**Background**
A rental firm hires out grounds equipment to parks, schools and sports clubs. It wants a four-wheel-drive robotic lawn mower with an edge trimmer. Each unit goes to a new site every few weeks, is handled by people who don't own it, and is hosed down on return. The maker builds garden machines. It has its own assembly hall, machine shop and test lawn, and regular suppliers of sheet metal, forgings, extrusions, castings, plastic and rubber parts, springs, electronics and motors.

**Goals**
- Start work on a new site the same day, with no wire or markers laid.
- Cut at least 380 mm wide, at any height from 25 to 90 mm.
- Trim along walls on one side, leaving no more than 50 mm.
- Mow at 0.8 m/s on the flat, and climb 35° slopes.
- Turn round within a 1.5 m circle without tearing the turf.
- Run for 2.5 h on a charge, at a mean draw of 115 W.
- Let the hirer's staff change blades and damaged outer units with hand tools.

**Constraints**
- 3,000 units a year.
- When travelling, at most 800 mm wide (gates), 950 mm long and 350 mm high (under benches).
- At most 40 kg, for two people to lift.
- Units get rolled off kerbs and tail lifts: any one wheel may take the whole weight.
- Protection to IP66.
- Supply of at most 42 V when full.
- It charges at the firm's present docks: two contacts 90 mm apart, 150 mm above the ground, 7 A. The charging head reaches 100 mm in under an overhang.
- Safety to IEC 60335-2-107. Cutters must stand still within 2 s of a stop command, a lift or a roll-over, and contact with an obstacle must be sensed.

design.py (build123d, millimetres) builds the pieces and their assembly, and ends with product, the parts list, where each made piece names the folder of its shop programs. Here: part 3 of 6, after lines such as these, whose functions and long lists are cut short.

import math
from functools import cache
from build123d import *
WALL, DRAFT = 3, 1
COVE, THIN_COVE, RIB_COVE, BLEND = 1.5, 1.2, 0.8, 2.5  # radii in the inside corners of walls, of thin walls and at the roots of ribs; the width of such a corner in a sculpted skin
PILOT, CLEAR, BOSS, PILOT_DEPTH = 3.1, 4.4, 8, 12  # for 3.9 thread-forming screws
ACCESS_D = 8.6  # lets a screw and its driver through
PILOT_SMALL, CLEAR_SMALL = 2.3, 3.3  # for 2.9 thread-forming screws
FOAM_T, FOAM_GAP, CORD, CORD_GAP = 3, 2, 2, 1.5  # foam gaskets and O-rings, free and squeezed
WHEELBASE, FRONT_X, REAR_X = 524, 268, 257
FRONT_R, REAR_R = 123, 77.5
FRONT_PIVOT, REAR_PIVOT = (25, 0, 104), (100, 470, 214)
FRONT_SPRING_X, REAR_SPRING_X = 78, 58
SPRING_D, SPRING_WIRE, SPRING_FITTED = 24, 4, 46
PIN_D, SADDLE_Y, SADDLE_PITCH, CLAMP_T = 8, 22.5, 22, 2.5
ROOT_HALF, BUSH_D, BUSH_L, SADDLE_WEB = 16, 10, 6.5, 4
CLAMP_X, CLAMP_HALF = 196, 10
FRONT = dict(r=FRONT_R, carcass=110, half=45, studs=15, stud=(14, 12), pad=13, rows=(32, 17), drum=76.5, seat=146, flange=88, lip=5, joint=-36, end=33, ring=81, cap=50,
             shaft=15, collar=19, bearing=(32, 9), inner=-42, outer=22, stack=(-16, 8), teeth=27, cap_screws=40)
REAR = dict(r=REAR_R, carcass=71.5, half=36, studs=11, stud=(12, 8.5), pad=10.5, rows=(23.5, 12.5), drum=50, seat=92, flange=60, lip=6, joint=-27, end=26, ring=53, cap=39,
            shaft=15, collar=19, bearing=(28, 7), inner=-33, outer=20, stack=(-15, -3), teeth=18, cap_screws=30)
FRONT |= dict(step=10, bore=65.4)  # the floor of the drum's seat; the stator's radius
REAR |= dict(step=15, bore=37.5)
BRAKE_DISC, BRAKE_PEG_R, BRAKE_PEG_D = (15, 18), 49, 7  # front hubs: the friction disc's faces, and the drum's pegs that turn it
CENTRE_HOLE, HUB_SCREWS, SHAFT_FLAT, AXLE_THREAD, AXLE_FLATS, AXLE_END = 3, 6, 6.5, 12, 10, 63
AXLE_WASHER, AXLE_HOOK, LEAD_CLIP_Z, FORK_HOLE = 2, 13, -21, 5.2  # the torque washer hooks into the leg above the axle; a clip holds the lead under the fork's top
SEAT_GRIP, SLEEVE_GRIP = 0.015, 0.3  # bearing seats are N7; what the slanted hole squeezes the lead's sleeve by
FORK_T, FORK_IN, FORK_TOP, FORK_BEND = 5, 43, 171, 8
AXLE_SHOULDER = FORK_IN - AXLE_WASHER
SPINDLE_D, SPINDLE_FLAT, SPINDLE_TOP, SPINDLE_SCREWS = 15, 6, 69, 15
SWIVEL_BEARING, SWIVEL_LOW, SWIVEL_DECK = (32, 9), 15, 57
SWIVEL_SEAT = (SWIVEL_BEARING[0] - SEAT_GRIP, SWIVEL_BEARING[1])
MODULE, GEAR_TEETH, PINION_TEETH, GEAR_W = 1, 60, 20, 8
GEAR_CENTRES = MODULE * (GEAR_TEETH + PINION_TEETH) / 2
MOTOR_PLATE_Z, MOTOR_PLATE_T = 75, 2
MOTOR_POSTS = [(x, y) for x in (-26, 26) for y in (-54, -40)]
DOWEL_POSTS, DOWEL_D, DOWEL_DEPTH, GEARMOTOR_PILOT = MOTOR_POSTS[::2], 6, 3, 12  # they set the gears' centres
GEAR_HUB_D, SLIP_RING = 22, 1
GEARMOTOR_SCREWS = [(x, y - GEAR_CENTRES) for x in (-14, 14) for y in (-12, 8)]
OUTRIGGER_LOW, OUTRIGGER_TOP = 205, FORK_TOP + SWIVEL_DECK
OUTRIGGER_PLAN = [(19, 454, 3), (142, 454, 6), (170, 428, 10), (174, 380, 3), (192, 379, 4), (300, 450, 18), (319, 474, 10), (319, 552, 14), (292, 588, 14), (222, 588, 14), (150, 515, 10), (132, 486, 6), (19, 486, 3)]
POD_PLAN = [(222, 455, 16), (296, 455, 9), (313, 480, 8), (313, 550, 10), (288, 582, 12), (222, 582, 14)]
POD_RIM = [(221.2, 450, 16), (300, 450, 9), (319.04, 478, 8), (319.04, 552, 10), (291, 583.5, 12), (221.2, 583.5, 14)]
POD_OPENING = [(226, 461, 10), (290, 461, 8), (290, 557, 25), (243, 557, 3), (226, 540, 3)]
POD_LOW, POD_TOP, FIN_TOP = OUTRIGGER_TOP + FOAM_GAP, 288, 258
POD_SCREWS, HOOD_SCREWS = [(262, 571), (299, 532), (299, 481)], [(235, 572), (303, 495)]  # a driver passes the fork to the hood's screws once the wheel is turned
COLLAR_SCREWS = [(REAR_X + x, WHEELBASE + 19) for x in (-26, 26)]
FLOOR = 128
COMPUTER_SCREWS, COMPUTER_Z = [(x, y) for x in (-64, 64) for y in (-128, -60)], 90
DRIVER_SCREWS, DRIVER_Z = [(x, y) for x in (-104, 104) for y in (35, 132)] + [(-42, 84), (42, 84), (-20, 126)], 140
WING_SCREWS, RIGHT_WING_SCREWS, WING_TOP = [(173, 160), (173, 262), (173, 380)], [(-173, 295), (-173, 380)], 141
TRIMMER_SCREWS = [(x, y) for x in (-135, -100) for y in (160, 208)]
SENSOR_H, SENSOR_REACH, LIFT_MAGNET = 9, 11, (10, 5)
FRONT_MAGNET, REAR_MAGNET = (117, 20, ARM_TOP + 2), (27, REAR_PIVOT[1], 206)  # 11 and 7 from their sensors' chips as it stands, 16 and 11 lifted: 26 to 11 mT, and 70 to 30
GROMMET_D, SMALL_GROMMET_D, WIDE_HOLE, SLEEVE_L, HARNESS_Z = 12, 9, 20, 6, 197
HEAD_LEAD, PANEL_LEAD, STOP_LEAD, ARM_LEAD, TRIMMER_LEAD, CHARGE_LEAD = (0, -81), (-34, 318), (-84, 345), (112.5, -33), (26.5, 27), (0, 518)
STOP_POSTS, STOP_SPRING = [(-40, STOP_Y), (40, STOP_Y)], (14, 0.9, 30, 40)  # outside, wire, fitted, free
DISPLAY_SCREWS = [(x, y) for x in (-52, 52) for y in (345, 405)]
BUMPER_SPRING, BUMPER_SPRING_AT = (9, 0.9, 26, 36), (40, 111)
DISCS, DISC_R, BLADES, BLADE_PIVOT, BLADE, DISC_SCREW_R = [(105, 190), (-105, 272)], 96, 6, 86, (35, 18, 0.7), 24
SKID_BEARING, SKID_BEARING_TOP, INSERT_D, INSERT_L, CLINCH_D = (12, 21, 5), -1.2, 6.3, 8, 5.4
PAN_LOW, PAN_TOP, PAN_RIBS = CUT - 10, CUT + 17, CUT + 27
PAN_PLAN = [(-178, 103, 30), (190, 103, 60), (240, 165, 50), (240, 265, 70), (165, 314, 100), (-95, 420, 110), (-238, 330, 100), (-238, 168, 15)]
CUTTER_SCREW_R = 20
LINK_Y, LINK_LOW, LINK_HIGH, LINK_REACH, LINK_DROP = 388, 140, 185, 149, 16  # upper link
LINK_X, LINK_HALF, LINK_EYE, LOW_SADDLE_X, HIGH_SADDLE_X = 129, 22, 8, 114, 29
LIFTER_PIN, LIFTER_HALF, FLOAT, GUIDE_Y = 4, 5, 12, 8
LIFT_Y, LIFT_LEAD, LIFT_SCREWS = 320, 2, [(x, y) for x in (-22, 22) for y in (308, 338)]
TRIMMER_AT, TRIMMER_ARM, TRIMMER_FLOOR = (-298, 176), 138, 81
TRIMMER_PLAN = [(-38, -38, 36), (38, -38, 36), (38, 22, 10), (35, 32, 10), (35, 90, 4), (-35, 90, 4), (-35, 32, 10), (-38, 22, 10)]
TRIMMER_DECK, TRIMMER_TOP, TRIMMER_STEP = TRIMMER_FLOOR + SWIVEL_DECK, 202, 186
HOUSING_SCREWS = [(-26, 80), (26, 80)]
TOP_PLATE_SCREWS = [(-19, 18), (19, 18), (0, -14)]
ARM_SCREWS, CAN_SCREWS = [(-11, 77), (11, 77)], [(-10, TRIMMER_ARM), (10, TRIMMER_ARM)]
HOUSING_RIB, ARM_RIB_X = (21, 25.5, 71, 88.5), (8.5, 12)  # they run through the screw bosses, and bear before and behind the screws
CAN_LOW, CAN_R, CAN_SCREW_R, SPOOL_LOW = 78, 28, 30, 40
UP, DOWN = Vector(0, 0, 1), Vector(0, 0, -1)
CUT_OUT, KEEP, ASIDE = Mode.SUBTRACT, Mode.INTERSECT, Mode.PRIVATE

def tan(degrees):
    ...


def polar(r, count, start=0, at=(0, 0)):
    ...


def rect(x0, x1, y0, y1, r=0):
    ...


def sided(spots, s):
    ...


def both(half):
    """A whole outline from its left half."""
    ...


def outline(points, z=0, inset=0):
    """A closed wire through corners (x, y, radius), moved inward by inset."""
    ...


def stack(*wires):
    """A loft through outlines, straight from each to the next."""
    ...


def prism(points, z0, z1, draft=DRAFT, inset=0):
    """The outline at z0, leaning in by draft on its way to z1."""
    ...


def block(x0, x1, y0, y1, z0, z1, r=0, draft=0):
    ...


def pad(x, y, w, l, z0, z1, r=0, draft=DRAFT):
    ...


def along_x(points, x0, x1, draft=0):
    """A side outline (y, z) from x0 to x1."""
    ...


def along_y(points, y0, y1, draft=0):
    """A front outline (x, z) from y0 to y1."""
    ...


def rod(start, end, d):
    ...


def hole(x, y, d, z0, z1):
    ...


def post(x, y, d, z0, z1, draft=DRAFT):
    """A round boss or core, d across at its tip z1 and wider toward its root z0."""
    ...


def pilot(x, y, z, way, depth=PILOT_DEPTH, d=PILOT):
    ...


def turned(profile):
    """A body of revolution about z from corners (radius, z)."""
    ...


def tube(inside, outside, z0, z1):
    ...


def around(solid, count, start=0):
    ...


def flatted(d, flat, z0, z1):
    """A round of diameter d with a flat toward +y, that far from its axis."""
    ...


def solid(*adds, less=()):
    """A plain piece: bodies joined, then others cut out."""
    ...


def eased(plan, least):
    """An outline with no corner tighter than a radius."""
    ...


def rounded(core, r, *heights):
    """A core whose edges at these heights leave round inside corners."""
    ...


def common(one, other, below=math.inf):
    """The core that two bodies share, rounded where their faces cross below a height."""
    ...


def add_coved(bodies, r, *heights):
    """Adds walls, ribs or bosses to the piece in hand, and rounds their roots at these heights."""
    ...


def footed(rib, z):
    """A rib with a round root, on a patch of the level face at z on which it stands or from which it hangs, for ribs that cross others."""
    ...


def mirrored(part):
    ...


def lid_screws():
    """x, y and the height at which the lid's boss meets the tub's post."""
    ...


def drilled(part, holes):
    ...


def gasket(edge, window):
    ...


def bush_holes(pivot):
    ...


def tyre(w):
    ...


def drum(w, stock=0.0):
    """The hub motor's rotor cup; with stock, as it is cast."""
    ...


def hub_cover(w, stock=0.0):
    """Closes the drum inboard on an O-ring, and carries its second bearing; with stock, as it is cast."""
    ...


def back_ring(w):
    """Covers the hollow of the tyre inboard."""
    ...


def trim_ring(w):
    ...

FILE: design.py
def wheel_cap(w):
    z, r, top = w["half"] - 4.5, w["ring"] - 3.8, w["cap"]
    with BuildPart() as cap:
        if w is FRONT:
            add(turned([(0, top), (42, top), (64, top - 3.5), (65, z + 2.2), (r - 0.1, z + 2.2), (r, z), (62.5, z), (61.8, top - 5.8), (42, top - 2.5), (0, top - 2.5)]))
            add(around(along_x([(-2.3, z + 1), (2.3, z + 1), (0, z + 5)], 65, r) & pad(71, 0, 10.6, 10, z, z + 6, 0, 3), 60))
            add(around(pad(55, 0, 16, 1, top + 1, top - 2.9, 0, 0) - Pos(0, 0, -0.5) * turned([(0, top), (42, top), (64, top - 3.5), (64, z), (0, z)]), 3, 30), mode=CUT_OUT)
        else:
            add(turned([(9, top), (38, top), (r - 6, z + 2.4, THIN_COVE), (r - 0.1, z + 2.4), (r, z), (r - 6.6, z), (37.6, top - 2.3, THIN_COVE), (9.1, top - 2.3)]))
            add(around(pad(r - 4, 0, 6, 1.8, z + 1, z + 3.4, 0, 10), 48))
        add([post(x, y, 6.5, top - 1.5, w["end"]) for x, y in polar(w["cap_screws"], 3)])
        add([post(x, y, PILOT_SMALL - 0.15, w["end"] - 0.5, top - 3, 0.6) for x, y in polar(w["cap_screws"], 3)], mode=CUT_OUT)
        add(block(r - 0.4, r + 2, -12, 12, z + 3, z - 1, 0, 2), mode=CUT_OUT)  # a land for the gate, inside the trim ring
    return cap.part


def shaft_profile(w):
    """Radius and z, from the inboard end to the outboard end; the stator's seat is knurled."""
    r, collar, inner, outer, width = w["shaft"] / 2, w["collar"] / 2, w["inner"] + w["bearing"][1], w["outer"], w["bearing"][1]
    stator = w["stack"][0]
    middle = [(r, inner), (collar, inner), (collar, stator - 3), (collar + 1.5, stator - 3), (collar + 1.5, stator), (collar + 0.02, stator), (collar + 0.02, outer - 0.5), (collar - 0.48, outer), (r, outer)]
    if w is FRONT:
        start = CLAMP_X - CLAMP_HALF + 3 - FRONT_X
        return [(r - 0.5, start), (r, start + 0.5), *middle, (r, outer + width - 0.5), (r - 0.5, outer + width)]
    thread = AXLE_THREAD / 2
    stub = [(thread - 1, -AXLE_END), (thread, -AXLE_END + 1), (thread, -AXLE_SHOULDER), (r - 0.3, -AXLE_SHOULDER), (r, -AXLE_SHOULDER + 0.3)]
    return [*stub, *middle, *((x, -z) for x, z in reversed(stub))]


def lead_hole(w):
    """The motor lead's way through the shaft: bore, and z at which a hole slants out of it toward the stator."""
    return 7, w["stack"][0] - w["collar"] / 2 - 3.2


def shaft(w):
    profile, (bore, z) = shaft_profile(w), lead_hole(w)
    start, end = profile[0][1], profile[-1][1]
    with BuildPart() as part:
        add(turned([(bore / 2, start), *profile, (CENTRE_HOLE * tan(30), end), (0, end - CENTRE_HOLE), (0, z + 3 + bore / 2 * tan(20)), (bore / 2, z + 3)]))
        add(rod((0, 0, z), (0, 15, z + 15), bore - SLEEVE_GRIP), mode=CUT_OUT)
        if w is FRONT:
            add(block(-10, 10, SHAFT_FLAT, 10, start - 1, start + 2 * CLAMP_HALF + 2), mode=CUT_OUT)
        else:
            add([block(-8, 8, s * AXLE_FLATS / 2, s * 8, e * AXLE_SHOULDER, e * (AXLE_END + 1)) for s in (1, -1) for e in (1, -1)], mode=CUT_OUT)
    return part.part


def stator(w):
    """Bought wound, with its Hall sensors."""
    (z0, z1), r = w["stack"], w["bore"]
    tooth, deep, head = 2 * math.pi * r / w["teeth"], *((18, 4) if w is FRONT else (14, 3))
    with BuildPart() as part:
        add([tube(w["collar"], w["collar"] + 7, z0, z1), tube(w["collar"] + 2, 2 * (r - deep), z0 + 2 * head - 3, z1 - 2 * head), tube(2 * (r - deep - 3), 2 * (r - deep + 1), z0, z1)])
        add(around(prism([(r - deep, -2), (r - 2.5, -2), (r - 2.5, 1 - tooth / 2), (r - 0.4, 1 - tooth / 2), (r - 0.4, tooth / 2 - 1), (r - 2.5, tooth / 2 - 1), (r - 2.5, 2), (r - deep, 2)], z0, z1, 0), w["teeth"]))
        add(around(block(r - deep + 4, r - 3.5, -tooth * 0.29, tooth * 0.29, z0 - head, z1 + head), w["teeth"]))
    return part.part


def magnet_ring(w):
    """In front it lies in the drum; behind it is a bell that runs on a bearing of its own and carries the sun wheel."""
    (z0, z1), r = w["stack"], w["bore"] + 0.6
    if w is FRONT:
        return solid(tube(2 * r, w["seat"] - 0.06, z0 - 2, z1 + 2))
    return solid(turned([(r, z0 - 1), (r + 5.5, z0 - 1), (r + 5.5, SUN_FOOT + 2.5), (SUN_R, SUN_FOOT + 2.5), (SUN_R, SUN_FOOT), (r, SUN_FOOT)]))


SUN_R, SUN_FOOT = 12, REAR["stack"][1] + 4


@cache
def sun_wheel():
    return solid(tube(REAR["collar"] + 0.6, 2 * SUN_R + 0.03, SUN_FOOT, REAR["step"]))


@cache
def planet_carrier():
    """With the planets, and the brake that grips the sun wheel's sleeve."""
    top, rim = REAR["step"], REAR["seat"] / 2 - 6
    return solid(turned([(REAR["collar"] / 2, top + 0.3), (SUN_R + 0.2, top + 0.3), (SUN_R + 0.2, SUN_FOOT + 4.1), (rim - 0.2, SUN_FOOT + 4.1), (rim - 0.2, top + 3), (13, top + 3), (13, top + 4.4), (REAR["collar"] / 2, top + 4.4)]))


@cache
def ring_gear():
    """With the shield that keeps its grease from the motor."""
    return solid(tube(REAR["seat"] - 12, REAR["seat"] - 0.06, SUN_FOOT + 3, REAR["step"]), tube(2 * SUN_R + 0.6, REAR["seat"] - 6, SUN_FOOT + 3, SUN_FOOT + 3.8))


@cache
def wheel_brake():
    """Coil, springs and plates, on the shaft's knurl beside the stator."""
    (low, high), r, z = BRAKE_DISC, FRONT["collar"] / 2, FRONT["stack"][1]
    return solid(turned([(r, z), (14, z), (14, z - 7), (42, z - 7), (42, low - 0.1), (25, low - 0.1), (25, high + 0.1), (42, high + 0.1), (42, high + 2.6), (r, high + 2.6)]))


@cache
def brake_disc():
    return solid(tube(50.4, 2 * BRAKE_PEG_R + 14, *BRAKE_DISC), less=[hole(x, y, BRAKE_PEG_D + 0.4, 0, 30) for x, y in polar(BRAKE_PEG_R, 3, 60)])


make_front_tyre, make_rear_tyre = cache(lambda: tyre(FRONT)), cache(lambda: tyre(REAR))
make_front_drum, make_rear_drum = cache(lambda: drum(FRONT)), cache(lambda: drum(REAR))
make_front_hub_cover, make_rear_hub_cover = cache(lambda: hub_cover(FRONT)), cache(lambda: hub_cover(REAR))
make_front_back_ring, make_rear_back_ring = cache(lambda: back_ring(FRONT)), cache(lambda: back_ring(REAR))
make_front_trim_ring, make_rear_trim_ring = cache(lambda: trim_ring(FRONT)), cache(lambda: trim_ring(REAR))
make_front_wheel_cap, make_rear_wheel_cap = cache(lambda: wheel_cap(FRONT)), cache(lambda: wheel_cap(REAR))
make_front_shaft, make_rear_shaft = cache(lambda: shaft(FRONT)), cache(lambda: shaft(REAR))


@cache
def make_rear_inner_ring():
    r = REAR["carcass"] - 8.2
    return solid(turned([(r - 3, 0), (r, 0), (r - 0.1, 1.4), (r - 2.9, 1.4)]))


# Steering

FORK_DROP = FORK_TOP - REAR_R
FORK_LEG = [(-54, 0), (-54, -16), (-38, -30, 14), (-15, -FORK_DROP - 11.5, 8), (15, -FORK_DROP - 11.5, 8), (38, -30, 14), (54, -16), (54, 0)]
FORK_WINDOW = [(-17, -29, 3), (-7, -FORK_DROP + 21, 3), (7, -FORK_DROP + 21, 3), (17, -29, 3)]
AXLE_SLOT, FORK_HOLES = AXLE_FLATS + 0.2, (LEAD_CLIP_Z, AXLE_HOOK - FORK_DROP)


@cache
def make_fork():
    """z = 0 is its top."""
    # bent from plate of one thickness
    out = FORK_IN + FORK_T
    with BuildPart() as fork:
        add(along_y([(-out, -120), (-out, 0, FORK_BEND + FORK_T), (out, 0, FORK_BEND + FORK_T), (out, -120), (FORK_IN, -120), (FORK_IN, -FORK_T, FORK_BEND), (-FORK_IN, -FORK_T, FORK_BEND), (-FORK_IN, -120)], -54, 54))
        add(along_x([(-60, 5), (-60, -16), *FORK_LEG[1:-1], (60, -16), (60, 5)], -60, 60), mode=KEEP)
        add([along_x(FORK_WINDOW, -60, 60), along_x(rect(-AXLE_SLOT / 2, AXLE_SLOT / 2, -130, -FORK_DROP + AXLE_THREAD / 2, 2), -60, 60), hole(0, 0, 10.2, -6, 1),
             *(rod((-60, 0, z), (60, 0, z), FORK_HOLE) for z in FORK_HOLES),
             *(hole(x, y, 5.5, -6, 1) for x, y in polar(SPINDLE_SCREWS, 4, 45))], mode=CUT_OUT)
    return fork.part


CLIP_Z, CLIP_T, CLIP_GROOVE = SWIVEL_DECK + GEAR_W + 0.4, 1.0, 14.3


def spindle_profile():
    r = SPINDLE_D / 2
    return [(4.5, -3), (5, -2.5), (5, 0), (21, 0), (21, 6), (9, 6), (9, SWIVEL_LOW), (r, SWIVEL_LOW), (r, CLIP_Z), (CLIP_GROOVE / 2, CLIP_Z), (CLIP_GROOVE / 2, CLIP_Z + 1.1), (r, CLIP_Z + 1.1), (r, SPINDLE_TOP - 0.5), (r - 0.5, SPINDLE_TOP)]


@cache
def make_spindle():
    with BuildPart() as spindle:
        add(turned([(0, -3), *spindle_profile(), (3.05, SPINDLE_TOP), (3.05, SPINDLE_TOP - 2.5), (0, SPINDLE_TOP - 2.5)]))
        add([block(-10, 10, SPINDLE_FLAT, 10, SWIVEL_DECK, SPINDLE_TOP + 1), *(hole(x, y, 5, -1, 7) for x, y in polar(SPINDLE_SCREWS, 4, 45))], mode=CUT_OUT)
    return spindle.part


def gear_outline(teeth, backlash=0.12):
    pitch, base = MODULE * teeth / 2, MODULE * teeth / 2 * math.cos(math.radians(20))
    involute = lambda r: math.tan(a := math.acos(min(base / r, 1))) - a
    half = lambda r: (math.pi * MODULE / 2 - backlash) / (2 * pitch) + involute(pitch) - involute(r)
    root, tip = pitch - 1.25 * MODULE, pitch + MODULE
    spot = lambda r, a: Vector(r * math.cos(a), r * math.sin(a))
    edges = []
    for k in range(teeth):
        a, b = 2 * math.pi * k / teeth, 2 * math.pi * (k + 1) / teeth
        up, down = ([spot(r, a + s * half(r)) for r in (root, pitch, tip)] for s in (-1, 1))
        edges += [Edge.make_three_point_arc(*up), Edge.make_line(up[2], down[2]), Edge.make_three_point_arc(*down[::-1]), Edge.make_line(down[0], spot(root, b - half(root)))]
    return Wire(edges)


GEAR_HUB = 0.3  # bears on the inner ring


def gear_blank(teeth):
    return extrude(Face(gear_outline(teeth)), amount=GEAR_W, dir=UP, mode=ASIDE).solid()


def gear_holes():
    return [hole(0, 0, GEAR_HUB_D + 2 * SLIP_RING, -1, GEAR_W + 1)]


def hub_holes():
    return [flatted(SPINDLE_D + 0.1, SPINDLE_FLAT + 0.05, -1, GEAR_W + 1)]


def pinion_holes():
    return [flatted(8.06, 3.03, -1, GEAR_W + 1)]


@cache
def make_swivel_gear():
    return solid(gear_blank(GEAR_TEETH), less=gear_holes())


@cache
def make_gear_hub():
    # the gear sits on it by a tolerance ring, which slips when the trimmer or a wheel snags; the angle is read at the spindle, and isn't lost
    return solid(hole(0, 0, GEAR_HUB_D, 0, GEAR_W), post(0, 0, 17.8, 0, -GEAR_HUB, 10), less=hub_holes())


@cache
def make_swivel_pinion():
    return solid(Rot(0, 0, 180 / PINION_TEETH) * gear_blank(PINION_TEETH), less=pinion_holes())


MOTOR_PLATE = both([(32, -61, 5), (32, -34.5, 4), (20, -33, 3), (14, 14, 5)])
ENCODER_SCREWS, MOTOR_LEAD = [(-8, 8), (8, 8)], (16.4, -42)


def motor_plate_holes():
    return [(0, -GEAR_CENTRES, GEARMOTOR_PILOT + 0.05), *((x, y, DOWEL_D + 0.08 if (x, y) in DOWEL_POSTS else 4.5) for x, y in MOTOR_POSTS + GEARMOTOR_SCREWS), *((x, y, 3.2) for x, y in ENCODER_SCREWS), *((s * MOTOR_LEAD[0], MOTOR_LEAD[1], 8) for s in (1, -1))]


@cache
def make_motor_plate():
    return solid(prism(MOTOR_PLATE, 0, MOTOR_PLATE_T, 0), less=[hole(x, y, d, -1, 3) for x, y, d in motor_plate_holes()])


def swivel_boss():
    """Round the spindle, with z from its flange: the bearing boss and the motor's posts, and the cored bore."""
    adds = [post(0, 0, 40, SWIVEL_DECK - 1, SWIVEL_LOW, 1), *(post(x, y, 9 if (x, y) in DOWEL_POSTS else 8, SWIVEL_DECK - 1, MOTOR_PLATE_Z, 1) for x, y in MOTOR_POSTS)]
    return adds, [post(0, 0, 28, SWIVEL_LOW - 1, SWIVEL_DECK + 1, 1)]


def swivel_seats(at):
    od, width = SWIVEL_SEAT
    return [(at * Pos(0, 0, z)).position for z in (SWIVEL_LOW, SWIVEL_DECK)], od, width


def swivel_holes(at):
    (low, high), od, width = swivel_seats(at)
    return [(tuple(low), (0, 0, 1), od, width), (tuple(high), (0, 0, -1), od, width)]


def swivel_taps(at):
    return [(tuple((at * Pos(x, y, MOTOR_PLATE_Z)).position), (0, 0, -1), 4, 12) for x, y in MOTOR_POSTS]


def dowel_holes(at):
    return [(tuple((at * Pos(x, y, MOTOR_PLATE_Z)).position), (0, 0, -1), DOWEL_D, DOWEL_DEPTH + 0.6) for x, y in DOWEL_POSTS]


STEERING = Pos(REAR_X, WHEELBASE, FORK_TOP)
OUTRIGGER_LEAD = (REAR_X - MOTOR_LEAD[0], WHEELBASE + MOTOR_LEAD[1])


@cache
def make_outrigger_casting():
    top, low, under = OUTRIGGER_TOP, OUTRIGGER_LOW, OUTRIGGER_TOP - 4
    adds, cuts = swivel_boss()
    web = lambda a, b: Pos(*a) * Rot(0, 0, math.degrees(math.atan2(b[1] - a[1], b[0] - a[0]))) * block(0, math.dist(a, b), -1.9, 1.9, under + 1, low + 4, 0, 1.5)
    fin = lambda z, x, y0, y1: outline(rect(x - 3.4, x, y0, y1), z)
    with BuildPart() as arm:
        add(stack(outline(OUTRIGGER_PLAN, top, 2), outline(OUTRIGGER_PLAN, top - 2), outline(OUTRIGGER_PLAN, low, 0.55)))
        add(prism(OUTRIGGER_PLAN, low - 1, under, 2, 3.6), mode=CUT_OUT)
        add([web(a, (REAR_X, WHEELBASE)) for a in ((143, 456), (171.5, 426), (298, 452), (188, 551), (290, 585))] + [web((129, 484), (129, 456))])
        add([*(STEERING * s for s in adds), *(post(x, y, 8, under + 1, low, 2) for x, y in POD_SCREWS + COLLAR_SCREWS)])
        # Pads for the pivot's bushes, and a boss for the lift sensor's magnet
        add([*(pad(REAR_PIVOT[0], REAR_PIVOT[1] + s * (ROOT_HALF - BUSH_L / 2 - 1.3), 17, BUSH_L - 0.6, under + 1, low + 1, 1.5, 1.5) for s in (1, -1)), post(*REAR_MAGNET[:2], LIFT_MAGNET[0] + 3, under + 1, REAR_MAGNET[2] - 0.7, 1.5)])
        add([post(*REAR_MAGNET[:2], LIFT_MAGNET[0] + 0.2, low - 1, REAR_MAGNET[2], 3), post(*REAR_MAGNET[:2], 6, top + 1, low, 1.5)], mode=CUT_OUT)
        add(stack(fin(top - 2, 319, 479, 546.5), fin(FIN_TOP, 327.5, 490, 545.5)))
        add([*(STEERING * s for s in cuts), post(REAR_SPRING_X, REAR_PIVOT[1], SPRING_D + 0.8, low - 1, under, 2), post(*OUTRIGGER_LEAD, SMALL_GROMMET_D - 0.1, low, top + 1, 1.5), *(post(x, y, 9, under - 1, top + 1, 3) for x, y in HOOD_SCREWS)], mode=CUT_OUT)
    return arm.part


def outrigger_taps():
    return [*swivel_taps(STEERING), *(((x, y, OUTRIGGER_TOP), (0, 0, -1), 4, 11) for x, y in POD_SCREWS), *(((x, y, OUTRIGGER_LOW), (0, 0, 1), 4, 11) for x, y in COLLAR_SCREWS)]


@cache
def make_outrigger_left():
    return drilled(make_outrigger_casting(), bush_holes(REAR_PIVOT) + swivel_holes(STEERING) + dowel_holes(STEERING) + outrigger_taps())


@cache
def make_outrigger_right():
    return mirrored(make_outrigger_left())


@cache
def make_collar():
    top, low = OUTRIGGER_LOW, FORK_TOP + 2
    plan = rect(-42, 42, -50, 42, 34)
    with BuildPart() as collar:
        add(prism(plan, top - 0.3, low, 3))
        add(rounded(prism(plan, top, low + 2.4, 3, 2.4), THIN_COVE, low + 2.4), mode=CUT_OUT)
        add([post(x - REAR_X, y - WHEELBASE, 12.4, low + 1, top) for x, y in COLLAR_SCREWS])
        add([hole(0, 0, 44, low - 1, low + 4), along_x([(-26, top + 1), (-14, top + 1), (-15, low + 14, 3), (-25, low + 14, 3)], -50, 50),
             *(post(x - REAR_X, y - WHEELBASE, 8.2, low - 1, top - WALL) for x, y in COLLAR_SCREWS), *(hole(x - REAR_X, y - WHEELBASE, CLEAR, low, top + 1) for x, y in COLLAR_SCREWS)], mode=CUT_OUT)
    return collar.part


HOOD_SEAT, RANGE_Z, RANGE_D, HOOD_T = POD_TOP - 17, 249, 10, 2.8


def hood_profile(drop):
    return along_y([(210, 220), (340, 220), (340, POD_TOP - 25 - drop), (299, POD_TOP - drop, 8), (227, POD_TOP - drop, 4), (210, POD_TOP - 11 - drop)], 420, 600)


def pod_wall():
    return stack(outline(POD_PLAN, POD_LOW), outline(POD_RIM, POD_TOP)), stack(outline(POD_PLAN, POD_LOW + 2.5, 2.2), outline(POD_RIM, POD_TOP + 0.3, 2.4))


def range_window(s=1):
    """On the pod's slanted corner, with z outward and x level."""
    (a, b), (c, d) = ([Vector(s * x, y, z) for x, y, _ in plan[1:3]] for plan, z in ((POD_PLAN, POD_LOW), (POD_RIM, POD_TOP)))
    low, high = a + (b - a) * 0.54, c + (d - c) * 0.54
    return Plane(low + (high - low) * ((RANGE_Z - POD_LOW) / (POD_TOP - POD_LOW)), (b - a) * s, (b - a).cross(high - low) * s)


@cache
def make_pod_moulding():
    z, (outer, room) = POD_LOW, pod_wall()
    with BuildPart() as pod:
        add(outer)
        add(rounded(room, THIN_COVE, z + 2.5), mode=CUT_OUT)
        add(hood_profile(HOOD_T + FOAM_GAP), mode=KEEP)
        add([*(post(x, y, 12.6, z + 1, HOOD_SEAT, 0.6) for x, y in HOOD_SCREWS), *(post(x, y, 7.4, z + 1, OUTRIGGER_TOP) for x, y in POD_SCREWS)])
        add([prism(POD_OPENING, z - 1, z + 4, 0), *(hole(x, y, CLEAR, z - 3, z + 4) for x, y in POD_SCREWS),
             *(post(x, y, 8.2, z - 1, HOOD_SEAT - WALL, 0.6) for x, y in HOOD_SCREWS), *(hole(x, y, CLEAR, HOOD_SEAT - 4, HOOD_SEAT + 1) for x, y in HOOD_SCREWS)], mode=CUT_OUT)
    return pod.part


def pod_side_holes():
    return [(tuple(range_window().origin), tuple(-range_window().z_dir), RANGE_D, 7)]


@cache
def make_pod_left():
    return drilled(make_pod_moulding(), pod_side_holes())


POD_GASKET_HOLES = [(x, y, 8) for x, y in POD_SCREWS] + [(x, y, 9) for x, y in HOOD_SCREWS]


@cache
def make_pod_gasket():
    # under the pod's floor; it is turned over for the right side
    return solid(gasket(POD_PLAN, POD_OPENING), less=[hole(x, y, d, -1, FOAM_T + 1) for x, y, d in POD_GASKET_HOLES])


@cache
def hood_seal(s):
    """A foam strip on the pod's rim"""
    (outer, room), give = pod_wall(), (FOAM_T - FOAM_GAP) / 2
    strip = solid((outer & hood_profile(HOOD_T - give)).cut(room, hood_profile(HOOD_T + FOAM_GAP + give)))
    return strip if s > 0 else mirrored(strip)


@cache
def make_pod_right():
    return mirrored(make_pod_left())


@cache
def make_pod_hood_left():
    plan = [(218, 440, 3), (297, 440, 6), (326, 478, 8), (326, 555, 10), (293, 587, 12), (218, 587, 12)]
    with BuildPart() as hood:
        add(prism(plan, FIN_TOP + 1, POD_TOP + 1))
        add(hood_profile(0), mode=KEEP)
        add(common(prism([(218, 425, 5), (285.55, 425, 5), *plan[2:]], FIN_TOP, POD_TOP, DRAFT, 2.4), hood_profile(HOOD_T)), mode=CUT_OUT)
        # the skirt sweeps down from the visor's tip to a peak over the range sensor
        add(along_x([(430, FIN_TOP), (430, POD_TOP - 2), (442, POD_TOP - 5), (464, FIN_TOP + 3), (476, FIN_TOP + 3), (484, FIN_TOP + 11), (600, FIN_TOP + 11), (600, FIN_TOP)], 280, 340), mode=CUT_OUT)
        add(along_x([(430, FIN_TOP), (430, FIN_TOP + 11), (600, FIN_TOP + 11), (600, FIN_TOP)], 200, 280), mode=CUT_OUT)
        add(along_x([(430, FIN_TOP + 10), (440.2, FIN_TOP + 10), (441.3, POD_TOP + 1), (430, POD_TOP + 1)], 200, 340), mode=CUT_OUT)  # the visor's edge leans for the mould's shut-off
        add([post(x, y, 7.6, POD_TOP, HOOD_SEAT) & hood_profile(1.5) for x, y in HOOD_SCREWS])
        add([pilot(x, y, HOOD_SEAT, 1, 12) for x, y in HOOD_SCREWS], mode=CUT_OUT)
    return hood.part


@cache
def make_pod_hood_right():
    return mirrored(make_pod_hood_left())


@cache
def make_pod_lens():
    """z = 0 is the top of the outrigger's fin; x = 0 its outer face."""
    return solid(stack(outline(rect(-3.6, 0.6, -33, 33, 1), 0), outline(rect(-3.3, -1, -32, 32, 0.9), 10.5)))


# Deck

LINK_TIP_Y = LINK_Y - LINK_REACH
CHEEK = (LINK_HALF + 0.5, LINK_HALF + 4.5)
CUTTER_SCREWS = [p for at in DISCS for p in polar(CUTTER_SCREW_R, 4, 45, at)]


@cache
def make_deck_moulding():
    under = PAN_TOP - WALL
    top = LINK_HIGH - LINK_DROP + 9
    with BuildPart() as pan:
        add(stack(outline(PAN_PLAN, PAN_LOW), outline(PAN_PLAN, PAN_TOP - 7, 0.6), outline(PAN_PLAN, PAN_TOP, 8)))
        add(rounded(stack(outline(PAN_PLAN, PAN_LOW - 1, 2.8), outline(PAN_PLAN, PAN_TOP - 8.2, 3.5), outline(PAN_PLAN, under, 9.3)), WALL, PAN_TOP - 8.2, under), mode=CUT_OUT)
        add(along_y([(-172, 40), (186, 40), (180, PAN_TOP - 4.5, 3), (-166, PAN_TOP - 4.5, 3)], 90, 114), mode=CUT_OUT)  # the grass comes in at the front
        for s in (1, -1):
            x = s * sum(CHEEK) / 2
            cheek = stack(outline(rect(x - 2.9, x + 2.9, LINK_TIP_Y - 13, LINK_TIP_Y + 34), PAN_TOP - 1), outline(rect(x - 1.8, x + 1.8, LINK_TIP_Y - 9, LINK_TIP_Y + 9), top))
            gusset = stack(outline(rect(x, x + s * 26, LINK_TIP_Y - 11.5, LINK_TIP_Y - 8.5), PAN_TOP - 1), outline(rect(x, x + s * 5, LINK_TIP_Y - 10.8, LINK_TIP_Y - 9.2), PAN_TOP + 34))
            add([footed(cheek, PAN_TOP), footed(gusset, PAN_TOP)])
        # Ribs from the cheeks to rings round the motors; holes through which a driver reaches the screws of lid, wings and trimmer once the discs are off
        (x0, y0), (x1, y1) = DISCS
        spine = Pos((x0 + x1) / 2, (y0 + y1) / 2) * Rot(0, 0, math.degrees(math.atan2(y0 - y1, x0 - x1)))
        ribs = [*(spine * pad(0, v, math.dist(*DISCS) - 2 * 26.5, 2.8, under + 1, PAN_RIBS - 0.5) for v in (-20, 20)), *(pad(s * sum(CHEEK) / 2, 238, 2.8, 234, under + 1, PAN_RIBS - 1) for s in (1, -1)),
                *(Pos(x, y) * turned([(32, under + 1), (35, under + 1), (34.8, PAN_RIBS), (32.2, PAN_RIBS)]) for x, y in DISCS)]
        add([footed(rib, PAN_TOP) for rib in ribs])
        overhead = [spot[:2] for spot in lid_screws()] + WING_SCREWS + RIGHT_WING_SCREWS + TRIMMER_SCREWS
        add([hole(x, y, ACCESS_D, under - 1, PAN_TOP + 1) for x, y in overhead if 150 < y < (350 if x < 0 else 300)], mode=CUT_OUT)
        add([hole((x0 + x1) / 2, (y0 + y1) / 2, ACCESS_D, under - 1, PAN_TOP + 1), *(hole(x, y, 26, under - 1, PAN_TOP + 1) for x, y in DISCS), *(hole(x, y, CLEAR, under - 1, PAN_TOP + 1) for x, y in CUTTER_SCREWS)], mode=CUT_OUT)
    return pan.part


def deck_side_holes():
    return [((-CHEEK[1] - 1, LINK_TIP_Y, z - LINK_DROP), (1, 0, 0), PIN_D + 0.1, 2 * CHEEK[1] + 4) for z in (LINK_LOW, LINK_HIGH)]


@cache
def make_deck_pan():
    return drilled(make_deck_moulding(), deck_side_holes())


LINK_LENGTH, LINK_TILT = math.hypot(LINK_REACH, LINK_DROP), math.degrees(math.atan2(LINK_DROP, LINK_REACH))


def link_side():
    """Both links from the side, with the chassis pivot at the origin and the tip toward -y."""
    return along_x([(-LINK_LENGTH - LINK_EYE - 2, -LINK_EYE), (LINK_EYE + 2, -LINK_EYE), (LINK_EYE + 2, LINK_EYE, 9), (-LINK_LENGTH - LINK_EYE - 2, LINK_EYE, 9)], -150, 150)


@cache
def make_lower_link_moulding():
    tip, outer, inner = -LINK_LENGTH - LINK_EYE, LINK_X + 7, LINK_X - 8
    plan = both([(LINK_HALF - 0.6, tip, 2), (LINK_HALF - 0.6, tip + 38, 4), (outer, -48, 10), (outer, LINK_EYE, 2), (inner, LINK_EYE, 2), (inner, -38, 6), (12, tip + 54, 6)])
    with BuildPart() as link:
        add(prism(plan, -LINK_EYE, LINK_EYE))
        add(link_side(), mode=KEEP)
        pocket = (prism(plan, -LINK_EYE - 1, LINK_EYE - WALL, DRAFT, 3.4) & block(-150, 150, tip + 5, LINK_EYE - 5, -10, 10, 0, 1)).solid()
        add(rounded(pocket, COVE, LINK_EYE - WALL), mode=CUT_OUT)
    return link.part


@cache
def make_upper_link_moulding():
    tip, half = -LINK_LENGTH - LINK_EYE, LINK_HALF - 0.6
    with BuildPart() as link:
        add(block(-half, half, tip, LINK_EYE, -LINK_EYE, LINK_EYE, 2, DRAFT))
        add(link_side(), mode=KEEP)
        add([block(-half + 4.2, half - 4.2, y0, y1, -LINK_EYE - 1, LINK_EYE + 1, 2, DRAFT) for y0, y1 in ((tip + 16, -104), (-100, -32), (-28, -8))]
            + [block(-half + 4.2, half - 4.2, y0, y1, -LINK_EYE - 1, LINK_EYE - 2.5, 2, DRAFT) for y0, y1 in ((tip + 4.5, tip + 13), (-5, 4))], mode=CUT_OUT)
    return link.part


def link_slot(s, reach=LINK_HALF):
    """The lifter's pin runs in it."""
    near, r = LIFT_Y - LINK_Y, LIFTER_PIN / 2 + 0.1
    return along_x(rect(near - 7 - r, near + 1 + r, -r, r, r - 0.01), s * (LINK_HALF - 5.4), s * reach)

def link_holes(pivot_half):
    return [((s * half, y, 0), (-s, 0, 0), PIN_D + 0.2, LINK_HALF + 3) for half, y in ((pivot_half, 0), (LINK_HALF, -LINK_LENGTH)) for s in (1, -1)]


@cache
def make_lower_link():
    return drilled(make_lower_link_moulding(), link_holes(LINK_X + 7))


@cache
def make_upper_link():
    return solid(drilled(make_upper_link_moulding(), link_holes(LINK_HALF)), less=[link_slot(s) for s in (1, -1)])


LINK_ROD = 277  # between the walls of the tunnel


@cache
def make_link_rod():
    return solid(hole(0, 0, PIN_D, 0, LINK_ROD))


LIFTER_Z, LIFTER_END = LINK_HIGH - (LINK_Y - LIFT_Y) * LINK_DROP / LINK_REACH, LINK_HALF - 5.5


@cache
def make_lifter_casting():
    """It only lies on the lift nut, so that the deck floats; z = 0 is the axis of its pins."""
    h = LIFTER_HALF
    with BuildPart() as lifter:
        add([post(0, 0, 15, -h, h), pad(0, 0, 2 * LIFTER_END, 7.8, -h, h, 1), *(post(0, s * GUIDE_Y, 6, -h, h) for s in (1, -1))])
        add([post(0, 0, 10.5, -h - 1, h + 1, 0.6), *(post(0, s * GUIDE_Y, PILOT_SMALL, -h - 1, h + 1, 0.6) for s in (1, -1))], mode=CUT_OUT)
    return lifter.part


def lifter_holes():
    return [((s * LIFTER_END, 0, 0), (-s, 0, 0), LIFTER_PIN - 0.03, 9) for s in (1, -1)]


@cache
def make_lifter():
    return drilled(make_lifter_casting(), lifter_holes())


# Cutting discs, with z = 0 at the blades' underside

DISC_FACE, HUB_FACE, HUB_PILOT, SKID_T, SKID_SEAT = 1.0, 6, 14.5, 1.5, -2
CENTRE_BOSS, CENTRE_LOW, CENTRE_SEAT, SKID_BEARING_LOW = 27, -10.4, -6, SKID_BEARING_TOP - SKID_BEARING[2]
SKID = [(0, SKID_SEAT), (35, SKID_SEAT, 4), (60, -10, 6), (71, -10, 4), (78, -5, 4), (DISC_R, -5)]


@cache
def make_cutting_disc():
    blades = polar(BLADE_PIVOT, BLADES)
    with BuildPart() as disc:
        add(turned([(0, HUB_FACE), (33, HUB_FACE), (38, DISC_FACE + WALL), (DISC_R - 0.2, DISC_FACE + WALL), (DISC_R, DISC_FACE), (37, DISC_FACE), (32, HUB_FACE - WALL), (0, HUB_FACE - WALL)]))
        add([*(post(x, y, 11, DISC_FACE + 1, DISC_FACE + INSERT_L) for x, y in blades), *around(block(36, BLADE_PIVOT - 4, -1, 1, DISC_FACE + 2, 8, 0, 1), BLADES)])
        add([*(hole(x, y, INSERT_D - 0.06, 0, 12) for x, y in blades), *(hole(x, y, CLEAR, -3, 8) for x, y in polar(DISC_SCREW_R, 3)), hole(0, 0, HUB_PILOT + 0.2, 0, 8)], mode=CUT_OUT)
    return disc.part


def skid_form(low, high, reach=DISC_R):
    """The skid plate's shape between two heights above its upper face."""
    rail = [*SKID[:-1], (reach, SKID[-1][1])]
    return turned([*((r, z + high, *c) for r, z, *c in rail), *((r, z + low, *c) for r, z, *c in reversed(rail))])


SKID_HOLES = [(0, 0, CENTRE_BOSS + 0.4)] + [(x, y, CLINCH_D) for x, y in polar(DISC_SCREW_R, 3)] + [(x, y, 9.5) for x, y in polar(BLADE_PIVOT, 3)]  # the last are turned over each blade screw, and pass its head


@cache
def make_skid_plate():
    return solid(skid_form(-SKID_T, 0), less=[hole(x, y, d, -15, 1) for x, y, d in SKID_HOLES])


@cache
def make_disc_centre():
    """It carries the skid plate on a bearing, so that the plate stands on the grass while the disc turns."""
    z, seat, boss, low = SKID_SEAT - SKID_T, SKID_BEARING[1] / 2 - 0.025, CENTRE_BOSS / 2, CENTRE_LOW
    with BuildPart() as centre:
        add(turned([(seat - 1.3, 0), (boss - 0.1, 0), (boss, z - 1), (boss + 0.1, low + 2.8), (30.2, z - 2.2), (30.4, z), (33, z), (32.6, z - 4.4, 2), (seat + 0.06, low), (seat, SKID_BEARING_LOW), (seat, SKID_BEARING_TOP), (seat - 1.3, SKID_BEARING_TOP)]))
        add([post(x, y, 12, z - 4.2, z) for x, y in polar(DISC_SCREW_R, 3)])
        add([*(post(x, y, 8.2, low, CENTRE_SEAT) for x, y in polar(DISC_SCREW_R, 3)), *(hole(x, y, CLEAR, z - 4, z + 1) for x, y in polar(DISC_SCREW_R, 3))], mode=CUT_OUT)
    return centre.part


BLADE_TIP, BLADE_HOLE, BLADE_BEVEL = 24, 6, 20


@cache
def make_blade():
    length, width, t = BLADE
    land = (t - 0.05) / tan(BLADE_BEVEL)
    section = [(-width / 2, 0), (width / 2, 0), (width / 2, 0.05), (width / 2 - land, t), (land - width / 2, t), (-width / 2, 0.05)]
    return solid(along_x(section, BLADE_TIP - length, BLADE_TIP), less=[hole(0, 0, BLADE_HOLE, -1, 2)])


# Trimmer, about its swing axis

TRIMMER = Pos(*TRIMMER_AT)
TRIMMER_SWIVEL = Pos(0, 0, TRIMMER_FLOOR) * Rot(0, 0, 180)
BASE_TOP, BASE_LOW = FLOOR, TRIMMER_FLOOR - WALL
BASE_WAIST = [(-34, -35, 31), (49.8, -35, 10), (49.8, 84, 8), (-30, 84, 6), (-34, 20, 57)]
BASE_EAR, SKID_SCREWS = (-28, -29), [(-21, 76), (29, 58)]


def base_ear(top, low, half):
    """It stands out from the base's round corner, for the skid's front screw."""
    return Pos(*BASE_EAR) * Rot(0, 0, 45) * prism([(-half, -half, half - 0.2), (8.5, -half), (8.5, half), (-half, half, half - 0.2)], top, low, 1.2)


@cache
def make_trimmer_base():
    plan, low = [(-37, -38, 34), (50, -38, 10), (50, 90, 8), (-33, 90, 6), (-37, 20, 60)], BASE_LOW
    screws = [(x - TRIMMER_AT[0], y - TRIMMER_AT[1]) for x, y in TRIMMER_SCREWS]
    waist, ledge = BASE_WAIST, BASE_TOP - 18
    cup = lambda top, bottom, inset, up: stack(outline(plan, top, inset), outline(plan, ledge + up, inset + 0.5), outline(waist, ledge + up - 3, inset + 0.6), outline(waist, bottom, inset + 1.3))
    with BuildPart() as base:
        add([cup(BASE_TOP, low, 0, 0), prism([(44, -32, 2), (210, -26, 8), (210, 42, 8), (44, 80, 2)], BASE_TOP, BASE_TOP - 4.5, 2),
             base_ear(BASE_TOP, low, 5)])
        add([cup(BASE_TOP + 0.5, TRIMMER_FLOOR, 2.8, 1.5), post(*BASE_EAR, 4, BASE_TOP + 1, BASE_TOP - 14, 2)], mode=CUT_OUT)
        add([post(x, y, 7, low + 1, low + 8, 3) for x, y in SKID_SCREWS])
        add([post(x, y, 2.5, low - 1, low + 9, 0.8) for x, y in (BASE_EAR, *SKID_SCREWS)], mode=CUT_OUT)
        add([post(0, 0, 10.1, TRIMMER_FLOOR + 1, low - 1, 2), *(post(x, y, 5.5, low - 1, TRIMMER_FLOOR + 1, 2) for x, y in polar(SPINDLE_SCREWS, 4, 45)),
             *(post(x, y, CLEAR, BASE_TOP - 5, BASE_TOP + 1, 2) for x, y in screws), post(36, 8, 9, low - 1, TRIMMER_FLOOR + 1, 2),
             *(post(x - TRIMMER_AT[0], y - TRIMMER_AT[1], ACCESS_D, BASE_TOP - 5, BASE_TOP + 1, 2) for x, y, _ in lid_screws() if x < 0 and 150 < y < 250)], mode=CUT_OUT)
    return base.part


@cache
def make_trimmer_skid():
    """It covers the underside of the base; its keel parts the grass."""
    top, low, wall, screws = BASE_LOW, BASE_LOW - 6, 2.4, (BASE_EAR, *SKID_SCREWS)
    steps = [rect(14, 43, -18, 4, 5), rect(21, 39, 8, 41, 5), rect(8, 29, 66, 77, 3)]
    keel = [(43, -30.7, 0), (8, -20, 30), (-2, 2, 18), (7, 34, 90), (-2, 80, 0)]
    keel_side = lambda s: [(x + s * 1.3, y + s * 1.3 * (y < 0), r) for x, y, r in keel]
    with BuildPart() as skid:
        add([prism(BASE_WAIST, top, low, 3, 1.3), base_ear(top, top - WALL, 4)])
        add_coved(prism(keel_side(-1) + keel_side(1)[::-1], low + 1, low - 10), RIB_COVE, low)
        add([prism(step, low + 1, low - 2, 20) for step in steps])
        add([rounded(prism(eased(BASE_WAIST, 6), top + 0.5, low + wall, 3, 1.3 + wall), THIN_COVE, low + wall), *(prism(step, low + wall + 0.5, low - 2 + wall, 20, 1.6) for step in steps)], mode=CUT_OUT)
        add([post(x, y, 10.4, low + 1, top) for x, y in SKID_SCREWS])
        # The seam of a service flap, with two drain holes
        flap = rect(-24, -4, 2, 36, 1)
        add([prism(flap, low - 1, low + 0.6, 5).cut(prism(flap, low + 1, low - 2, 5, 0.9)), *(hole(-19, y, 3, low - 1, low + 3) for y in (9, 29)),
             *(post(x, y, 6.4, low - 3, top - WALL) for x, y in screws), *(hole(x, y, CLEAR_SMALL, low, top + 1) for x, y in screws)], mode=CUT_OUT)
    return skid.part


@cache
def make_swing_plate_casting():
    # the floor of the housing, with the bearing boss
    adds, cuts = swivel_boss()
    with BuildPart() as plate:
        add(prism(TRIMMER_PLAN, TRIMMER_DECK, TRIMMER_DECK - 4, 2, 3.2))
        add([TRIMMER_SWIVEL * s for s in adds])
        add([*(TRIMMER_SWIVEL * s for s in cuts), *(post(x, y, CLEAR, TRIMMER_DECK - 5, TRIMMER_DECK + 1, 2) for x, y in HOUSING_SCREWS), post(*TRIMMER_LEAD, SMALL_GROMMET_D - 0.1, TRIMMER_DECK - 5, TRIMMER_DECK + 1, 2)], mode=CUT_OUT)
    return plate.part


@cache
def make_swing_plate():
    return drilled(make_swing_plate_casting(), swivel_holes(TRIMMER_SWIVEL) + dowel_holes(TRIMMER_SWIVEL) + swivel_taps(TRIMMER_SWIVEL))


@cache
def make_trimmer_housing_casting():
    low = BASE_TOP + 2
    side = lambda drop: along_x([(-50, 100), (100, 100), (100, TRIMMER_STEP - drop), (63 - drop, TRIMMER_STEP - drop), (62 - drop, TRIMMER_TOP + 5 - drop), (-50, TRIMMER_TOP + 5 - drop)], -50, 50)
    body = lambda inset, z0: stack(outline(TRIMMER_PLAN, z0, inset), outline(TRIMMER_PLAN, TRIMMER_TOP - 4 - inset / 2, inset + 0.9), outline(TRIMMER_PLAN, TRIMMER_TOP - inset, inset + 3.6))
    shoulders = lambda drop: [Plane((s * 60, 56, TRIMMER_TOP), x_dir=(1, 0, 0), z_dir=(0, 1, 1)).location * block(-37 - drop, 37 + drop, -20, 70, 40, -drop, 0, 2) for s in (1, -1)]
    with BuildPart() as housing:
        add(body(0, low))
        add(side(0), mode=KEEP)
        add(shoulders(0), mode=CUT_OUT)
        add((body(2.6, low - 1) & side(2.6)).cut(*shoulders(2.8)), mode=CUT_OUT)
        add([*(post(x, y, 8, TRIMMER_STEP - 1, TRIMMER_DECK).cut(*shoulders(1)) for x, y in HOUSING_SCREWS), *(post(x, y, 6.5, TRIMMER_TOP - 1, TRIMMER_TOP - 8) for x, y in TOP_PLATE_SCREWS)])
        add([prism(sided(rect(*HOUSING_RIB, 1.3), s), TRIMMER_STEP - 1, TRIMMER_DECK).cut(*shoulders(1.5)) for s in (1, -1)])
        add([*(post(x, y, PILOT + 0.1, TRIMMER_DECK - 0.5, TRIMMER_DECK + 11, 0.8) for x, y in HOUSING_SCREWS), *(post(x, y, 3.6, TRIMMER_STEP + 1, TRIMMER_DECK + 20, 1) for x, y in HOUSING_SCREWS),
             *(post(x, y, 2.5, TRIMMER_TOP + 1, TRIMMER_TOP - 9, 0.8) for x, y in TOP_PLATE_SCREWS), *(post(x, y, CLEAR, TRIMMER_STEP - 4, TRIMMER_STEP + 1, 2) for x, y in ARM_SCREWS),
             post(0, 77, SMALL_GROMMET_D - 0.1, TRIMMER_STEP - 4, TRIMMER_STEP + 1, 2)], mode=CUT_OUT)
    return housing.part


FLANK = Plane((-35, 0, BASE_TOP + 2), x_dir=(0, -1, 0), z_dir=(-68, 0, 0.9)).location  # the housing's outer side: x forward, y up
SIDE_COVER_SCREWS, SIDE_COVER_T = [(-41, 8), (-41, 58), (-80, 26)], 1.5


def side_cover_taps():
    return [(tuple((FLANK * Pos(x, y)).position), (0.9999, 0, -0.0132), 2.5, 3.5) for x, y in SIDE_COVER_SCREWS]


@cache
def make_trimmer_housing():
    return drilled(make_trimmer_housing_casting(), side_cover_taps())


@cache
def make_trimmer_side_cover():
    return solid(prism([(-35, 1, 2), (-35, 66, 2), (-58, 66, 4), (-86, 38, 4), (-86, 14, 4), (-76, 1, 4)], 0, SIDE_COVER_T, 25), less=[hole(x, y, 2.9, -1, 3) for x, y in SIDE_COVER_SCREWS])


@cache
def make_trimmer_top_plate():
    return solid(prism(rect(-29, 29, -29, 58, 24), TRIMMER_TOP, TRIMMER_TOP + 1.6), less=[hole(x, y, CLEAR_SMALL, TRIMMER_TOP - 1, TRIMMER_TOP + 3) for x, y in TOP_PLATE_SCREWS])


@cache
def make_trimmer_arm():
    plan, top = [(-22, 64, 3), (22, 64, 3), (22, TRIMMER_ARM + 22, 21.5), (-22, TRIMMER_ARM + 22, 21.5)], TRIMMER_TOP + 2
    with BuildPart() as arm:
        add(stack(outline(plan, TRIMMER_STEP), outline(plan, top - 2, 0.5), outline(plan, top, 2.4)))
        add(prism(plan, TRIMMER_STEP - 1, top - WALL, 2, 2.8), mode=CUT_OUT)
        add([post(x, y, 8, top - 1, TRIMMER_STEP, 2) for x, y in ARM_SCREWS + CAN_SCREWS])
        add([prism(sided(rect(*ARM_RIB_X, plan[0][1], plan[2][1]), s), top - 2, TRIMMER_STEP, 2) & prism(plan, TRIMMER_STEP - 1, top, 0, 1.5) for s in (1, -1)])
        add([post(x, y, PILOT, TRIMMER_STEP - 0.5, TRIMMER_STEP + 12, 0.8) for x, y in ARM_SCREWS + CAN_SCREWS], mode=CUT_OUT)
    return arm.part


CAN_GROOVES = [CAN_LOW + 24 + 5.6 * k for k in range(10)]
CAN_FLANGE, CAN_SHOULDER = CAN_LOW + 10, 166


@cache
def make_motor_can_casting():
    r = CAN_R
    with BuildPart() as can:
        add(turned([(0, TRIMMER_STEP), (17.6, TRIMMER_STEP), (18, CAN_SHOULDER + 8), (r - 1, CAN_SHOULDER), (r, CAN_FLANGE + 2), (r + 6.6, CAN_FLANGE), (r + 7, CAN_LOW), (r - 3.6, CAN_LOW),
                    (r - 5, CAN_SHOULDER - 2), (15, CAN_SHOULDER + 6), (14.6, TRIMMER_STEP - WALL), (0, TRIMMER_STEP - WALL)]))
        add([*(post(x, y - TRIMMER_ARM, CLEAR, TRIMMER_STEP - 4, TRIMMER_STEP + 1, 2) for x, y in CAN_SCREWS), post(0, 0, SMALL_GROMMET_D - 0.1, TRIMMER_STEP - 4, TRIMMER_STEP + 1, 2),
             *(post(x, y, 2.5, CAN_LOW - 1, CAN_LOW + 8, 0.8) for x, y in polar(CAN_SCREW_R, 4, 45)),
             *(Rot(0, 0, 90 * k + turn) * pad(r + 3.1, 0, 4.2, 15, CAN_FLANGE + 3, CAN_LOW + 3, 1.8, 2) for k in range(4) for turn in (-19, 19))], mode=CUT_OUT)
    return can.part


CAN_GROOVE, CAN_PANEL = (3, CAN_R - 2.6), 22  # width, root radius; the plain panel on its outer side


@cache
def make_motor_can():
    width, root = CAN_GROOVE
    panel = block(-40, 0, -CAN_PANEL / 2, CAN_PANEL / 2, CAN_LOW, TRIMMER_STEP)
    return solid(make_motor_can_casting(), less=[turned([(root, z + 0.5), (root + 4, z - 0.2), (root + 4, z + width + 0.2), (root, z + width - 0.5)]).cut(panel) for z in CAN_GROOVES])


GUARD_PLATE, BRACKET_T, KNIFE_TOP = CAN_LOW - 3, 2.5, CAN_LOW - 11.5
KNIFE_SCREWS = [(x, 92) for x in (-4, 14)]
BRACKET_SCREWS, BRACKET_PEGS = ([polar(41, 1, angle)[0] for angle in angles] for angles in ((30, 73, 116), (43, 93)))
BRACKET = [(-34.5, -34.5, 34), (34.5, -34.5, 34), (34.5, 11, 2), (43, 16, 2), (34.5, 37.5, 40), (-7.5, 50.5, 40), (-26, 38, 2), (-34.5, 16, 20)]


def bracket_holes():
    return [(0, 0, 44), *((x, y, CLEAR_SMALL) for x, y in polar(CAN_SCREW_R, 4, 45) + BRACKET_SCREWS), *((x, y, 4) for x, y in BRACKET_PEGS)]


@cache
def make_guard_bracket():
    return solid(prism(BRACKET, 0, BRACKET_T, 0), less=[hole(x, y, d, -1, BRACKET_T + 1) for x, y, d in bracket_holes()])


@cache
def make_line_guard():
    low, top = GUARD_PLATE, GUARD_PLATE + 2.5
    sector = [(-23, 14, 3), (-24, 116, 8), (48, 122, 80), (88, 72, 4), (33, 8, 3)]
    back = lambda z0, z1, draft: prism([(-40, -10), (110, -10), (110, 105), (70, 73), (58, 92), (-40, 100)], z0, z1, draft)  # it ends the skirt square
    with BuildPart() as guard:
        add(prism(sector, top, low))
        # A bevel runs from the plate into the skirt
        room = rounded(stack(*(outline(eased(sector, 8), z, inset) for z, inset in ((low - 17, 2.3), (low - 2.5, 2.6), (low + 0.5, 8)))), THIN_COVE, low - 2.5)
        add(prism(sector, top - 1, low - 16, DRAFT, 0.1).cut(room, back(low - 17, top, 2)))
        add([*(post(x, y, 6.5, low + 1, KNIFE_TOP) for x, y in KNIFE_SCREWS), *(post(x, y, 6.5, top - 1, top + 5.5) for x, y in BRACKET_SCREWS), *(post(x, y, 3.7, low + 1, low - 2) for x, y in BRACKET_PEGS)])
        add([post(0, 0, 2 * CAN_R + 15, low - 1, top + 1), *(hole(x, y, PILOT_SMALL, KNIFE_TOP - 1, top + 6) for x, y in KNIFE_SCREWS + BRACKET_SCREWS)], mode=CUT_OUT)
    return guard.part


KNIFE_X, KNIFE_T, KNIFE_BEND, KNIFE_LEG, KNIFE_HALF, KNIFE_HEEL, KNIFE_BEVEL = (-12, 20), 1.2, 2, 22, 7, 4, 25


@cache
def make_line_knife():
    """An angle of strip under the guard; z = 0 is its top."""
    (x0, x1), y, t = KNIFE_X, KNIFE_HALF, KNIFE_T
    with BuildPart() as knife:
        add(along_x([(-y, 0), (y, 0, KNIFE_BEND + t), (y, -KNIFE_LEG), (y - t, -KNIFE_LEG), (y - t, -t, KNIFE_BEND), (-y, -t)], x0, x1))
        add([hole(x, 0, CLEAR_SMALL, -2, 1) for x, _ in KNIFE_SCREWS], mode=CUT_OUT)
        add(prism([(x0, y - t + 0.05), (x0 + 5, y - t + 0.05 + 5 * tan(KNIFE_BEVEL)), (x0, y + 2)], -KNIFE_HEEL, -KNIFE_LEG - 1, 0), mode=CUT_OUT)
    return knife.part


SPOOL_TOP, SPOOL_JOINT, SPOOL_R, SPOOL_DISH = 68, SPOOL_LOW + 9, 31, 0.6
LINE_D, LINE_EXIT, LINE_REACH = 1.6, 110, 96
FEEDER_PEGS, FEEDER_LOW, SPOOL_FLANGE, SPOOL_CORE = polar(18, 2), SPOOL_TOP - 9, 1.5, 13


@cache
def make_spool_housing():
    with BuildPart() as housing:
        add(turned([(0, SPOOL_TOP), (SPOOL_R - 1.5, SPOOL_TOP, 2), (SPOOL_R - 1, SPOOL_JOINT), (SPOOL_R - 3.4, SPOOL_JOINT), (SPOOL_R - 3.8, SPOOL_TOP - 2.5, THIN_COVE), (7.6, SPOOL_TOP - 2.5, THIN_COVE), (7.2, SPOOL_JOINT + 2), (0, SPOOL_JOINT + 2)]))
        add([post(x, y, 4, SPOOL_TOP - 1, SPOOL_TOP - 6) for x, y in FEEDER_PEGS])
        add([flatted(8.05, 3.03, SPOOL_JOINT + 5, SPOOL_TOP + 1), post(0, 0, 8.6, SPOOL_TOP + 1, SPOOL_JOINT + 10), post(0, 0, CLEAR, SPOOL_JOINT, SPOOL_JOINT + 6),
             *around(along_x([(-8, SPOOL_JOINT - 1), (8, SPOOL_JOINT - 1), (7, SPOOL_JOINT + 13, 2), (-7, SPOOL_JOINT + 13, 2)], 24, 35), 2, 20),
             *around(along_x([(-1.6, SPOOL_JOINT - 1), (1.6, SPOOL_JOINT - 1), (1.3, SPOOL_JOINT + 3), (-1.3, SPOOL_JOINT + 3)], 24, 35), 1, LINE_EXIT)], mode=CUT_OUT)
    return housing.part


@cache
def make_spool_cap():
    with BuildPart() as cap:
        add(turned([(0, SPOOL_LOW), (SPOOL_R - 0.4, SPOOL_LOW, 4), (SPOOL_R, SPOOL_JOINT), (SPOOL_R - 2.8, SPOOL_JOINT), (SPOOL_R - 3.2, SPOOL_LOW + 2.5, 2), (7.6, SPOOL_LOW + 2.5), (7.2, SPOOL_JOINT + 2), (0, SPOOL_JOINT + 2)]))
        add(around(turned([(SPOOL_R - 2.7, SPOOL_JOINT - 1), (SPOOL_R - 0.2, SPOOL_JOINT - 1), (SPOOL_R - 0.5, SPOOL_JOINT + 12), (SPOOL_R - 2.4, SPOOL_JOINT + 12)]) & pad(30, 0, 14, 13.6, SPOOL_JOINT - 2, SPOOL_JOINT + 13, 0, 2), 2, 20))
        # A shallow dish, flutes round the edge, and the well of its screw, which a plug closes
        add([post(0, 0, 40, SPOOL_LOW - 1, SPOOL_LOW + SPOOL_DISH, 60), *around(Pos(SPOOL_R - 0.4, 0, SPOOL_LOW) * Rot(0, -45, 0) * pad(0, 0, 9, 3, 0.5, 2.3, 0, 25), 48),
             post(0, 0, 8.4, SPOOL_LOW - 1, SPOOL_JOINT - 1), hole(0, 0, CLEAR, SPOOL_LOW, SPOOL_TOP)], mode=CUT_OUT)
    return cap.part


CONTACT_PROFILE = [(2, -14), (2.5, -13.5), (2.5, 0), (9, 0), (9, 2), (8, 3)]  # M5 stud


@cache
def make_charging_contact():
    return solid(turned([(0, CONTACT_PROFILE[0][1]), *CONTACT_PROFILE, (0, CONTACT_PROFILE[-1][1])]))


# Boards and springs

DRIVER_BOARD, COMPUTER_BOARD, PANEL_BOARD = rect(-110, 110, 29, 147, 3), rect(-78, 78, -136, -52, 3), rect(-58, 58, 339, 411, 3)
BOARD_T, BOARD_HOLE = 1.6, 3.2


def board(plan, screws):
    return solid(prism(plan, 0, BOARD_T, 0), less=[hole(x, y, BOARD_HOLE, -1, 3) for x, y in screws])


make_driver_board = cache(lambda: board(DRIVER_BOARD, DRIVER_SCREWS))
make_computer_board = cache(lambda: board(COMPUTER_BOARD, COMPUTER_SCREWS))
make_panel_board = cache(lambda: board(PANEL_BOARD, DISPLAY_SCREWS))


def coil(outside, wire, fitted, free):
    return solid(tube(outside - 2 * wire, outside, 0, fitted))


make_suspension_spring = cache(lambda: coil(SPRING_D, SPRING_WIRE, SPRING_FITTED, None))
make_bumper_spring = cache(lambda: coil(*BUMPER_SPRING))
make_stop_spring = cache(lambda: coil(*STOP_SPRING))
